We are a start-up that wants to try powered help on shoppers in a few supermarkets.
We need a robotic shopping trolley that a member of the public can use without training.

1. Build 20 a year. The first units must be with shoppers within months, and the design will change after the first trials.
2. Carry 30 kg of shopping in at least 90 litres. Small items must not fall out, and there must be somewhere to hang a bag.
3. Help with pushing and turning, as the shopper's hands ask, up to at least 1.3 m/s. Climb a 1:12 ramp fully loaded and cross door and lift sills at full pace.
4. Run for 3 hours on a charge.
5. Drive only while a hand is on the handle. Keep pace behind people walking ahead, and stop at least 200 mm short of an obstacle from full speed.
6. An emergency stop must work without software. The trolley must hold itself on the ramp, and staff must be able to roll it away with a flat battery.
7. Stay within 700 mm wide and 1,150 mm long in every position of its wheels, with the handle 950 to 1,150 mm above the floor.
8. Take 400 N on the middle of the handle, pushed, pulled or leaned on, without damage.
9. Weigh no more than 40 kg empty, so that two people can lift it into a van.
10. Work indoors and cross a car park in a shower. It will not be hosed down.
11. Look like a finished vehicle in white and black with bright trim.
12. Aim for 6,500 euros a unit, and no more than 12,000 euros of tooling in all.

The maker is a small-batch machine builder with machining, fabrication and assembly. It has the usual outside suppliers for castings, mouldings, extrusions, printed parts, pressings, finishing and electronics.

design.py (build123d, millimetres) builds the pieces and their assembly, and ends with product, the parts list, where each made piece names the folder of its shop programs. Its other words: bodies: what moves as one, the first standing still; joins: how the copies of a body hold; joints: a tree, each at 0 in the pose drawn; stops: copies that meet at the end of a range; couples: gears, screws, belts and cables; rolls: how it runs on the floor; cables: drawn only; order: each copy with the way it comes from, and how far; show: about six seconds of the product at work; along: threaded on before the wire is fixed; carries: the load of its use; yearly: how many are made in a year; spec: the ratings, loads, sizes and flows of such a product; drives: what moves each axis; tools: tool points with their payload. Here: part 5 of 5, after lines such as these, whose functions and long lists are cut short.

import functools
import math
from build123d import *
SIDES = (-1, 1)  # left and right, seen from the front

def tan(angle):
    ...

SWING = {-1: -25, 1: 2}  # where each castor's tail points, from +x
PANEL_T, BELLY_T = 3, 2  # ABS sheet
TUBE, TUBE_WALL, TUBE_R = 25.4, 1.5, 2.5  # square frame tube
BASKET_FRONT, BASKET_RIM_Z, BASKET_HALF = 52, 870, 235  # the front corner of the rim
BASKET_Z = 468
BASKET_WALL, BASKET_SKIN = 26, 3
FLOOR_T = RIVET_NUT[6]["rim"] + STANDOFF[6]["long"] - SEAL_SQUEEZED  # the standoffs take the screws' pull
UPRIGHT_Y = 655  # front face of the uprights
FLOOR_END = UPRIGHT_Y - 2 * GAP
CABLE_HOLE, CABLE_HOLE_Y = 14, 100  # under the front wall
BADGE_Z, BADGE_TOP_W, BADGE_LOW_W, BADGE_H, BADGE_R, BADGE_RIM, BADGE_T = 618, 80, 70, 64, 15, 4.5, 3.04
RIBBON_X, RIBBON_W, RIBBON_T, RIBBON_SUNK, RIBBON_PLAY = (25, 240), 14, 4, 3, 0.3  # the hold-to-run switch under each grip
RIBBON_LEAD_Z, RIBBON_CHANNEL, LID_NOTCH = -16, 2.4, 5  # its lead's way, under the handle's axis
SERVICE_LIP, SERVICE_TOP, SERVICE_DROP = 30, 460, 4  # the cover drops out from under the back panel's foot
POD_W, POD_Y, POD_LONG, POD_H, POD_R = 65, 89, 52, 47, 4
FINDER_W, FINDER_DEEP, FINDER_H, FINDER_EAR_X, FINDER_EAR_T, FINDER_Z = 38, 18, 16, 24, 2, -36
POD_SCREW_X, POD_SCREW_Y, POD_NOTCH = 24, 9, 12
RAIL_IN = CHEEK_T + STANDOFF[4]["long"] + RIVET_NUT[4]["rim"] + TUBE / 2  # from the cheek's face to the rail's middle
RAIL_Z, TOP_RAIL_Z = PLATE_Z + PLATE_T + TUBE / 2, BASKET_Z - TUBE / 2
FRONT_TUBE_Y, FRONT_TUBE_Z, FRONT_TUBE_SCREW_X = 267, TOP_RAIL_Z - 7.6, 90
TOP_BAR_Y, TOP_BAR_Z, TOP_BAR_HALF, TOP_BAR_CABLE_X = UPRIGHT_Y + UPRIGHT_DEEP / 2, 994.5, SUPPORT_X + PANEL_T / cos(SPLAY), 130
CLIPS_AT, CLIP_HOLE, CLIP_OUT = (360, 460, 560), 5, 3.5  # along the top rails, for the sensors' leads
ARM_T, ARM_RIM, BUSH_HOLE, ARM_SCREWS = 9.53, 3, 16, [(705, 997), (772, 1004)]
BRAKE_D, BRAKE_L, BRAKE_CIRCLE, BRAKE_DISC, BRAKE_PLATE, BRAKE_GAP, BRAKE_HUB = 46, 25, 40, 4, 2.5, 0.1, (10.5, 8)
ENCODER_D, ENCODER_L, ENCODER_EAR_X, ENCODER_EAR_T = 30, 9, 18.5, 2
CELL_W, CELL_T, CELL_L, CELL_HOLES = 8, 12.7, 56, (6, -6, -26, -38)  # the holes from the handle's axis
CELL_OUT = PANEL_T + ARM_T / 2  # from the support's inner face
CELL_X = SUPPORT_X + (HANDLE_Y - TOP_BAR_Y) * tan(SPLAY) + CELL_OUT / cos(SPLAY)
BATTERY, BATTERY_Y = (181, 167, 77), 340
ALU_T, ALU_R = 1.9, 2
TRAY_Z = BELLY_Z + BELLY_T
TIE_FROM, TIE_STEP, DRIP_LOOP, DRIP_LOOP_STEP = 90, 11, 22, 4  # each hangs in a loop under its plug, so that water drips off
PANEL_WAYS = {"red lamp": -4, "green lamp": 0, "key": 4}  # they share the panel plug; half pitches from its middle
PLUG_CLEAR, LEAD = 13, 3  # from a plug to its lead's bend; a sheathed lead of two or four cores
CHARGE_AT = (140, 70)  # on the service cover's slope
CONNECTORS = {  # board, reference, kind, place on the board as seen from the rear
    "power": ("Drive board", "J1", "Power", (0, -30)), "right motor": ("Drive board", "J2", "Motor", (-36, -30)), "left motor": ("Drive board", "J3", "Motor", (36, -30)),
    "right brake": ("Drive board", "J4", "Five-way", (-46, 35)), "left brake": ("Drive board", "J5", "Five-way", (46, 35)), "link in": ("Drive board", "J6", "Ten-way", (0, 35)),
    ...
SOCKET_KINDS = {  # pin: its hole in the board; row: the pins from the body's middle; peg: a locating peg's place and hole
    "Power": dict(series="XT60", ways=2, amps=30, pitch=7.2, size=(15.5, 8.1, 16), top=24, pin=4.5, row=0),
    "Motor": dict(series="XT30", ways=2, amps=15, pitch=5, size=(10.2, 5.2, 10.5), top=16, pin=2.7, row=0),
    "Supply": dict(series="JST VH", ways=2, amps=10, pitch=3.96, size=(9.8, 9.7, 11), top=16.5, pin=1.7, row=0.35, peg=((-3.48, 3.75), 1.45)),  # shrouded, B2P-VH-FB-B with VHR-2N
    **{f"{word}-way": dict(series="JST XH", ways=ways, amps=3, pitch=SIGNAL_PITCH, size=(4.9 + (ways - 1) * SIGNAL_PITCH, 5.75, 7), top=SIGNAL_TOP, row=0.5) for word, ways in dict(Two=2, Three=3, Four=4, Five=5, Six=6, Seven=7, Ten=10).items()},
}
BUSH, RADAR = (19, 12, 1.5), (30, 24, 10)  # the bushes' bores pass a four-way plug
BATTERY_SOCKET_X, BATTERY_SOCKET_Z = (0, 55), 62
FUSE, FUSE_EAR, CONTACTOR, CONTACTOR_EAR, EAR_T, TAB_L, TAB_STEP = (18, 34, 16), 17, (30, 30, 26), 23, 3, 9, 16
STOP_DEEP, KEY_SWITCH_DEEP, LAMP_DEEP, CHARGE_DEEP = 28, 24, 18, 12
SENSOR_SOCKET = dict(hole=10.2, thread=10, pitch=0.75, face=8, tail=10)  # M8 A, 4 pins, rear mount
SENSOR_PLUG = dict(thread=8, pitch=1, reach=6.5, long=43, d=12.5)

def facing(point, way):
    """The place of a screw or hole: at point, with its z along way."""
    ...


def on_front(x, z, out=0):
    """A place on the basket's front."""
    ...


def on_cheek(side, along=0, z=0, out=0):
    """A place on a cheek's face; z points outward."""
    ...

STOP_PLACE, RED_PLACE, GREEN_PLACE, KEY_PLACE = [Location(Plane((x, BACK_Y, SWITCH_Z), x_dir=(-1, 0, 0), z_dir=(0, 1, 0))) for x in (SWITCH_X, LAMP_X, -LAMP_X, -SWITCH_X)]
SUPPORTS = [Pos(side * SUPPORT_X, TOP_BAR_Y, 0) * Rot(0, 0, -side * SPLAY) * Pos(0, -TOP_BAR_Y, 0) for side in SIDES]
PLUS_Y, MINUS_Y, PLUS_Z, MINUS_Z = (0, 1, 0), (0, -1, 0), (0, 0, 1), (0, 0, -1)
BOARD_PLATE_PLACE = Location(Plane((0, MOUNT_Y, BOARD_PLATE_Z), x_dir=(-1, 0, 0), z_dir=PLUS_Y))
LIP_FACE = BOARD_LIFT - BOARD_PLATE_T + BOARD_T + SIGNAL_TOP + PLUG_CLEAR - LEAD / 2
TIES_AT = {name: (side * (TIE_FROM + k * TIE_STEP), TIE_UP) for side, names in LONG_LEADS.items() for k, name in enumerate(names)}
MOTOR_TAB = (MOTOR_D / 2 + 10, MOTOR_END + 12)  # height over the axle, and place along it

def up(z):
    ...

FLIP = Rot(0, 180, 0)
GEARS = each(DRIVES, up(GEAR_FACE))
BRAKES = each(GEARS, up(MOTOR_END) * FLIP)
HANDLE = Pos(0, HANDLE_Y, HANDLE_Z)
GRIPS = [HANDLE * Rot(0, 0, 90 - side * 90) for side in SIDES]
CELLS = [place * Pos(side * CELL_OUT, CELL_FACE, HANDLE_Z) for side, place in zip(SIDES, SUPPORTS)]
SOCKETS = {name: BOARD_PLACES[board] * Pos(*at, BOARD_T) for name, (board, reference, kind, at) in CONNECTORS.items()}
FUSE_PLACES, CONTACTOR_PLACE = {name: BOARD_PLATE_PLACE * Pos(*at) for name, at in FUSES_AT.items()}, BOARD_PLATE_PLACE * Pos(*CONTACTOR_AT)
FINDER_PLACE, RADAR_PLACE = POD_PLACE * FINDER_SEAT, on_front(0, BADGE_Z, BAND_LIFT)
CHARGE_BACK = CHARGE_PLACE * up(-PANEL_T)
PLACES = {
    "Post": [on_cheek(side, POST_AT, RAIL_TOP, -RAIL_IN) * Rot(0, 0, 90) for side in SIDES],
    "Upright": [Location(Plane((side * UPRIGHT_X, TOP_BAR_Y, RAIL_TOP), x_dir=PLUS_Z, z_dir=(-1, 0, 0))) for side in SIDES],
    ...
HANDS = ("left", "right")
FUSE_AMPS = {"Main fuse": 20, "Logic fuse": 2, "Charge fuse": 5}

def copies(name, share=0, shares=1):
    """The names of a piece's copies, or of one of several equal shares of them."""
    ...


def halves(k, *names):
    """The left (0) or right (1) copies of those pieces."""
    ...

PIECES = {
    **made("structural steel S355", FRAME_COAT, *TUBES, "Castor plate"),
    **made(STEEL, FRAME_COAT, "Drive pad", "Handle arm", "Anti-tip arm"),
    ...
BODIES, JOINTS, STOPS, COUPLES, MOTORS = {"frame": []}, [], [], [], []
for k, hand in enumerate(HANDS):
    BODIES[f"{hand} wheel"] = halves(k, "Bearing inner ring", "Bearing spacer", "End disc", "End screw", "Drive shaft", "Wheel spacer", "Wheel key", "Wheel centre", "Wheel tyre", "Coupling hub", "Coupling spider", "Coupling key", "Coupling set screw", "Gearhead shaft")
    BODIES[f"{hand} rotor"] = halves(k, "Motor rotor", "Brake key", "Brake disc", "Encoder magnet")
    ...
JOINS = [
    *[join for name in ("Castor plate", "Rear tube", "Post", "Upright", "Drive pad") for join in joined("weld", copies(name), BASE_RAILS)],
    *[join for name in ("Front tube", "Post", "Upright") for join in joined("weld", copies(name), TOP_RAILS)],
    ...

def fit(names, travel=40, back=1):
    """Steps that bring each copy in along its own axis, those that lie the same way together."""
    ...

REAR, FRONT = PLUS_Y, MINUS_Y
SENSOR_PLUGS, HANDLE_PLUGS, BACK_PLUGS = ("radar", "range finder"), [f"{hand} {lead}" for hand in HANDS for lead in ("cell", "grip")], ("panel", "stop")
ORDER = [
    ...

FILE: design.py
    {"put": ["@service"], "path": [[0, 0, -SERVICE_DROP], [0, 60, 0], [0, 0, 160], [0, 100, 0]]},
    *fit(copies("Service screw"), 20),
]


# ---------------------------------------------------------------- wiring
CABLE_BEND = 3.5  # radius, in diameters
POWER_WIRE, MOTOR_WIRE, SIGNAL_WIRE = 4, 3, 2  # 2.5, 1.5 and 0.34 mm2
PIGTAIL = 3.5  # the sensors' own leads, in the glands of their plugs
RED, DARK, GREY = "red rubber", "black rubber", "grey rubber"
RISER_Y, LOOM_Y, UNDER_PLATE_Z, UNDER_TUBE_Z, OVER_PLATE_Z, PANEL_LOOM_Z, LOOP_Z = 595, 712, 198, 410, 463, 540, 212


def cable(d, finish, *corners):
    """A cable through those corners, each one rounded."""
    corners = [corner.position if isinstance(corner, Location) else Vector(corner) for corner in corners]
    ways = [(b - a).normalized() for a, b in zip(corners, corners[1:])]
    points = [(corners[0], ways[0])]
    for corner, come, go in zip(corners[1:], ways, ways[1:]):
        reach = CABLE_BEND * d * tan(come.get_angle(go) / 2)
        points += [(corner - come * reach, come), (corner + go * reach, go)]
    return {"d": d, "finish": finish, "through": [["frame", list(point), list(way)] for point, way in [*points, (corners[-1], ways[-1])]]}


def leaving(place, far):
    """The first two corners of a lead that leaves a terminal along its z."""
    return [place, place * up(far)]


def plugged(name, far=PLUG_CLEAR, pole=0, via_z=None):
    """The last corners of a lead that ends in a board's plug; with via_z it comes straight up or down from that height."""
    size = SOCKET_KINDS[CONNECTORS[name][2]]
    end, corner = leaving(SOCKETS[name] * Pos(pole * size["pitch"] / 2, 0, size["top"]), far)
    return [(corner.position.X, corner.position.Y, via_z)] * bool(via_z) + [corner, end]


def from_battery(x):
    y, z = BATTERY_Y + BATTERY[1] / 2 + 8, TRAY_Z + ALU_T + BATTERY_SOCKET_Z
    return [(x, y, z), (x, RISER_Y, z), (x, RISER_Y, UNDER_PLATE_Z)]


def fuse_tab(name, way):
    return FUSE_PLACES[name] * facing((0, way * (FUSE[1] / 2 + TAB_L), FUSE[2] / 2), (0, way, 0))


def contactor_tab(a, b):
    return CONTACTOR_PLACE * Pos(a * TAB_STEP / 2, b * TAB_STEP / 2, CONTACTOR[2] + TAB_L)


def drip_loop(name, from_z):
    """The last corners of a long lead: down through its tie beside the boards, and up again to its plug."""
    tie = (BOARD_PLATE_PLACE * Pos(*TIES_AT[name], LIP_FACE + LEAD / 2)).position
    plug = "panel" if name in PANEL_WAYS else name
    low = SOCKETS[plug].position.Z - DRIP_LOOP - (abs(TIES_AT[name][0]) - TIE_FROM) / TIE_STEP * DRIP_LOOP_STEP
    return [(tie.X, tie.Y, from_z), (tie.X, tie.Y, low), *plugged(plug, pole=PANEL_WAYS.get(name, 0), via_z=low)]


def drive_cables(k):
    side, hand = SIDES[k], HANDS[k]
    motor = lambda pole: GEARS[k] * facing((6 * pole, *MOTOR_TAB), PLUS_Y)
    brake, encoder = BRAKES[k] * facing((0, BRAKE_D / 2, BRAKE_L - 4), PLUS_Y), BRAKES[k] * facing((0, BRAKE_D / 2 + 4, BRAKE_L + ENCODER_L / 2), PLUS_Y)
    return [
        *[cable(MOTOR_WIRE, finish, *leaving(motor(pole), 45), *plugged(f"{hand} motor", 18, side * pole, UNDER_PLATE_Z)) for pole, finish in ((1, RED), (-1, DARK))],
        cable(LEAD, DARK, *leaving(brake, 45), (side * 24, LOOM_Y + 5, UNDER_PLATE_Z), *plugged(f"{hand} brake", 44, via_z=270)),
        cable(LEAD, GREY, *leaving(encoder, 45), (side * 15, LOOM_Y - 12, UNDER_PLATE_Z), *plugged(f"{hand} encoder", 27, via_z=270)),
        cable(LEAD, GREY, *leaving(CELLS[k] * facing((0, CELL_T / 2, (CELL_HOLES[0] + CELL_HOLES[-1] - CELL_L) / 2), MINUS_Z), 11), *[SUPPORTS[k] * Pos(side * CELL_LEAD_OUT, *at) for at in CELL_LEAD_WAY], (side * TOP_BAR_CABLE_X, TOP_BAR_Y, TOP_BAR_Z), (side * TOP_BAR_CABLE_X, TOP_BAR_Y, 560), *drip_loop(f"{hand} cell", OVER_PLATE_Z)),
        cable(SIGNAL_WIRE, DARK, *[GRIPS[k] * Pos(x, 0, RIBBON_LEAD_Z) for x in (RIBBON_X[1], CELL_X + CELL_LEAD_OUT - CELL_OUT)], *[SUPPORTS[k] * Pos(side * CELL_LEAD_OUT, *at) for at in GRIP_LEAD_WAY], *[(side * (TOP_BAR_CABLE_X - LEAD), TOP_BAR_Y, z) for z in (TOP_BAR_Z + LEAD, 600)], *drip_loop(f"{hand} grip", PANEL_LOOM_Z)),
    ]


def to_sensor_plug(k):
    """The last corners of a sensor's own lead: out of the housing's notch, and in a slack bow to its plug."""
    gland = PLACES["Sensor plug"][k] * up(SENSOR_PLUG["long"])
    return [(SIDES[k] * POD_LEAD_X, POD_Y + POD_LONG + 16, POD_WAY_Z), *leaving(gland, 14)[::-1]]


def along_top_rail(k):
    """From a socket in the centre panel under the front tube, through the rail's clips and over the board plate, to its plug."""
    side, cups = SIDES[k], PLACES["Sensor socket"][k] * up(-SENSOR_SOCKET["tail"]) * FLIP
    clips = [on_cheek(side, along, TOP_RAIL_Z, -RAIL_IN - TUBE / 2 - CLIP_OUT) for along in (CLIPS_AT[0] - 15, CLIPS_AT[-1] + 15)]
    loop = drip_loop(SENSOR_PLUGS[k], OVER_PLATE_Z)
    return cable(LEAD, GREY, *leaving(cups, 10), (side * FRONT_TUBE_SCREW_X, FRONT_TUBE_Y, UNDER_TUBE_Z), *clips, (loop[0][0], FLOOR_END, OVER_PLATE_Z), *loop)


CELL_LEAD_OUT, CELL_LEAD_WAY, GRIP_LEAD_WAY = PANEL_T + ARM_T + 5.5, [(825, 989), (705, 984), (TOP_BAR_Y, TOP_BAR_Z)], [(705, 1008), (TOP_BAR_Y, TOP_BAR_Z + LEAD)]
POD_LEAD_X, POD_WAY_Z = 2, BASKET_Z - POD_NOTCH / 2 - 1
(FUSE_IN, FUSE_OUT), (LOGIC_IN, LOGIC_OUT), (CHARGE_IN, CHARGE_OUT) = [[fuse_tab(name, way) for way in SIDES] for name in FUSE_AMPS]
CHARGE_CUPS = CHARGE_BACK * up(-CHARGE_DEEP) * FLIP
# Rails:
#   25.6 V, 20 A: battery plus - main fuse - contactor - drive board J1; battery minus - drive board J1. Wires of 2.5 mm2. It feeds the bridges alone.
#   25.6 V, 2 A: main fuse - logic fuse - control board J1 - the key switch on J2. It feeds the lamps and the converter.
#   25.6 V, 0.8 A, "armed": from the key through the stop button's first contact. It feeds the contactor's coil on J3 and, through the link
#     from J11 to drive board J6, both brakes and the gate drivers' 12 V. Nothing joins it to the bridges' rail, so turning motors can't keep it alive.
#   5 V, 0.5 A: the control board's converter. It feeds the controller, the encoders, both sensors, the load cells and the sounder.
#   29.2 V, 4 A: charge socket - charge fuse - the battery's charge port. The charger's plug pulls the third contact low: control board J4 locks the drives.
# Loads:
#   motors, 4.5 A and 9 A peak: a four-quadrant bridge each, drive board J2 and J3, wires of 1.5 mm2. They make every ordinary stop and hold the pace downhill.
#   brakes, 0.3 A: a switch and a resettable fuse each, drive board J4 and J5. They close at rest and in an emergency.
#     With both levers lifted the trolley rolls without power; a lifted lever's switch breaks the enable line.
#   stop button: control board J13, with grounded ways between its leads. Its first contact cuts the armed rail, its second the enable line, both without software.
#     Without the enable line all eight transistors of the bridges are off and both brakes close.
#   grip switches: control board J14 and J15. The enable line is live only while a hand closes one of them; when the last hand lets go
#     the controller slows down, and a second later the line drops, without software.
#   load cells J5 and J6, zeroed only at rest with both grip switches open; a switch that has not opened since key-on counts as a fault.
#   encoders J7 and J8; lamps J2; range finder J9 and radar J10, each through a socket in the centre panel, so the basket unplugs.
#   The range finder stands 138 behind the fairings. With 0.1 s of delay and 1.5 m/s2, slowing begins at a reading of 1310 from full speed, and ends 300 short.
CABLES = [
    cable(POWER_WIRE, RED, *from_battery(5), *leaving(FUSE_IN, FUSE_IN.position.Z - UNDER_PLATE_Z)[::-1]),
    cable(POWER_WIRE, RED, *leaving(FUSE_OUT, 16), (FUSE_OUT.position.X - 10, LOOM_Y - 4, FUSE_OUT.position.Z + 16), *leaving(contactor_tab(-1, 1), 18)[::-1]),
    cable(POWER_WIRE, RED, *leaving(contactor_tab(-1, -1), 36), *plugged("power", 39, 1)),
    cable(POWER_WIRE, DARK, *from_battery(-5), *plugged("power", 25, -1, UNDER_PLATE_Z)),
    cable(MOTOR_WIRE, RED, *leaving(FUSE_OUT, 36), LOGIC_IN),
    cable(SIGNAL_WIRE, RED, *leaving(LOGIC_OUT, 9), (LOGIC_OUT.position.X, 688, LOGIC_OUT.position.Z + 9), *plugged("supply", 9.5, -1)),
    cable(SIGNAL_WIRE, DARK, *plugged("power", 9, -1)[::-1], (72, 696, 290), *plugged("supply", 16.5, 1)),
    *[cable(SIGNAL_WIRE, DARK, *leaving(contactor_tab(1, pole), 12 - 2 * pole), *plugged("coil", 27 - 2 * pole, pole - 1)) for pole in SIDES],
    cable(LEAD, DARK, *leaving(KEY_PLACE * facing((0, -0.25, -KEY_SWITCH_DEEP - 4), MINUS_Y), 200), *drip_loop("key", PANEL_LOOM_Z)),
    cable(LEAD, RED, *leaving(STOP_PLACE * facing((4.4, -6.9, -STOP_DEEP - 4), MINUS_Y), 200), *drip_loop("stop", PANEL_LOOM_Z)),
    cable(LEAD + 1, GREY, *plugged("link in", 20)[::-1], *plugged("link out", 20)),
    *drive_cables(0),
    *drive_cables(1),
    *[cable(LEAD, DARK, *leaving(place * up(-LAMP_DEEP) * FLIP, 13), place * Pos(0, -200, -LAMP_DEEP - 13), *drip_loop(name, PANEL_LOOM_Z)) for name, place in (("red lamp", RED_PLACE), ("green lamp", GREEN_PLACE))],
    cable(PIGTAIL, GREY, on_front(-POD_LEAD_X, BADGE_Z - RADAR[1] / 2, -7), on_front(-POD_LEAD_X, BADGE_Z - 50, -7), on_front(-POD_LEAD_X, BASKET_Z + FLOOR_T, -BASKET_WALL / 2), (-POD_LEAD_X, CABLE_HOLE_Y + 5, POD_WAY_Z), *to_sensor_plug(0)),
    cable(PIGTAIL, GREY, *leaving(FINDER_PLACE * facing((POD_LEAD_X, FINDER_DEEP / 2, FINDER_H / 2), PLUS_Y), 6), (POD_LEAD_X, POD_Y + POD_LONG - 6, POD_WAY_Z), *to_sensor_plug(1)),
    along_top_rail(0),
    along_top_rail(1),
    cable(MOTOR_WIRE, RED, *from_battery(BATTERY_SOCKET_X[1] + 4), *leaving(CHARGE_IN, CHARGE_IN.position.Z - UNDER_PLATE_Z)[::-1]),
    cable(MOTOR_WIRE, RED, *leaving(CHARGE_OUT, 14), (CHARGE_OUT.position.X, 688, CHARGE_OUT.position.Z + 14), (CHARGE_OUT.position.X, 688, LOOP_Z), (CHARGE_OUT.position.X + 20, 712, LOOP_Z), (CHARGE_OUT.position.X + 20, 712, 270), *leaving(CHARGE_CUPS * Pos(-3.3, 1.9), 14)[::-1]),
    cable(MOTOR_WIRE, DARK, *from_battery(BATTERY_SOCKET_X[1] - 4), (90, 735, UNDER_PLATE_Z), (CHARGE_AT[0], 735, UNDER_PLATE_Z), (CHARGE_AT[0], LOOM_Y - 12, 240), *leaving(CHARGE_CUPS * Pos(0, -3.8), 20)[::-1]),
    cable(SIGNAL_WIRE, GREY, *leaving(CHARGE_CUPS * Pos(3.3, 1.9), 14), (126, 700, 270), (126, 700, LOOP_Z), (108, 722, LOOP_Z), (108, 722, 270), *plugged("charger", 30, -1)),
]

product = {
    "name": "Robotic shopping trolley",
    "yearly": 20,
    "pieces": PIECES,
    "bodies": BODIES,
    "joins": JOINS,
    "joints": JOINTS,
    "stops": STOPS,
    "couples": COUPLES,
    "drives": MOTORS,
    "rolls": {"along": [0, -1, 0], "wheels": [[f"{hand} {joint}", *halves(k, tyre)] for joint, tyre in (("wheel", "Wheel tyre"), ("castor wheel", "Castor tyre")) for k, hand in enumerate(HANDS)]},
    "tools": [{"on": "Basket-1", "at": [0, (BASKET_FRONT + UPRIGHT_Y) / 2, BASKET_Z + FLOOR_T], "payload_kg": 30}],
    "carries": [{"on": ["Basket-1"], "newtons": 300}],
    "cables": CABLES,
    "order": ORDER,
    "show": [
        {"move": {f"{hand} swivel": 90 - SWING[side] for hand, side in zip(HANDS, SIDES)}, "seconds": 1.5},
        {"move": {"roll": 1200}, "seconds": 3},
        {"move": {f"{hand} swivel": 270 - SWING[side] for hand, side in zip(HANDS, SIDES)}, "seconds": 1},
        {"move": {"roll": 0}, "seconds": 2.5},
    ],
    "spec": {
        "grams": 29000,
        "volts": 25.6,
        "watts": 70,
        "run_hours": 3,
        "loads": [
            *[{"on": "Handle tube-1", "newtons": 400, "way": list(way), "at": list(HANDLE.position)} for way in (FRONT, REAR, MINUS_Z)],
            {"joint": "left wheel", "newton_metres": MOTORS[0]["peak"]},
        ],
    },
}
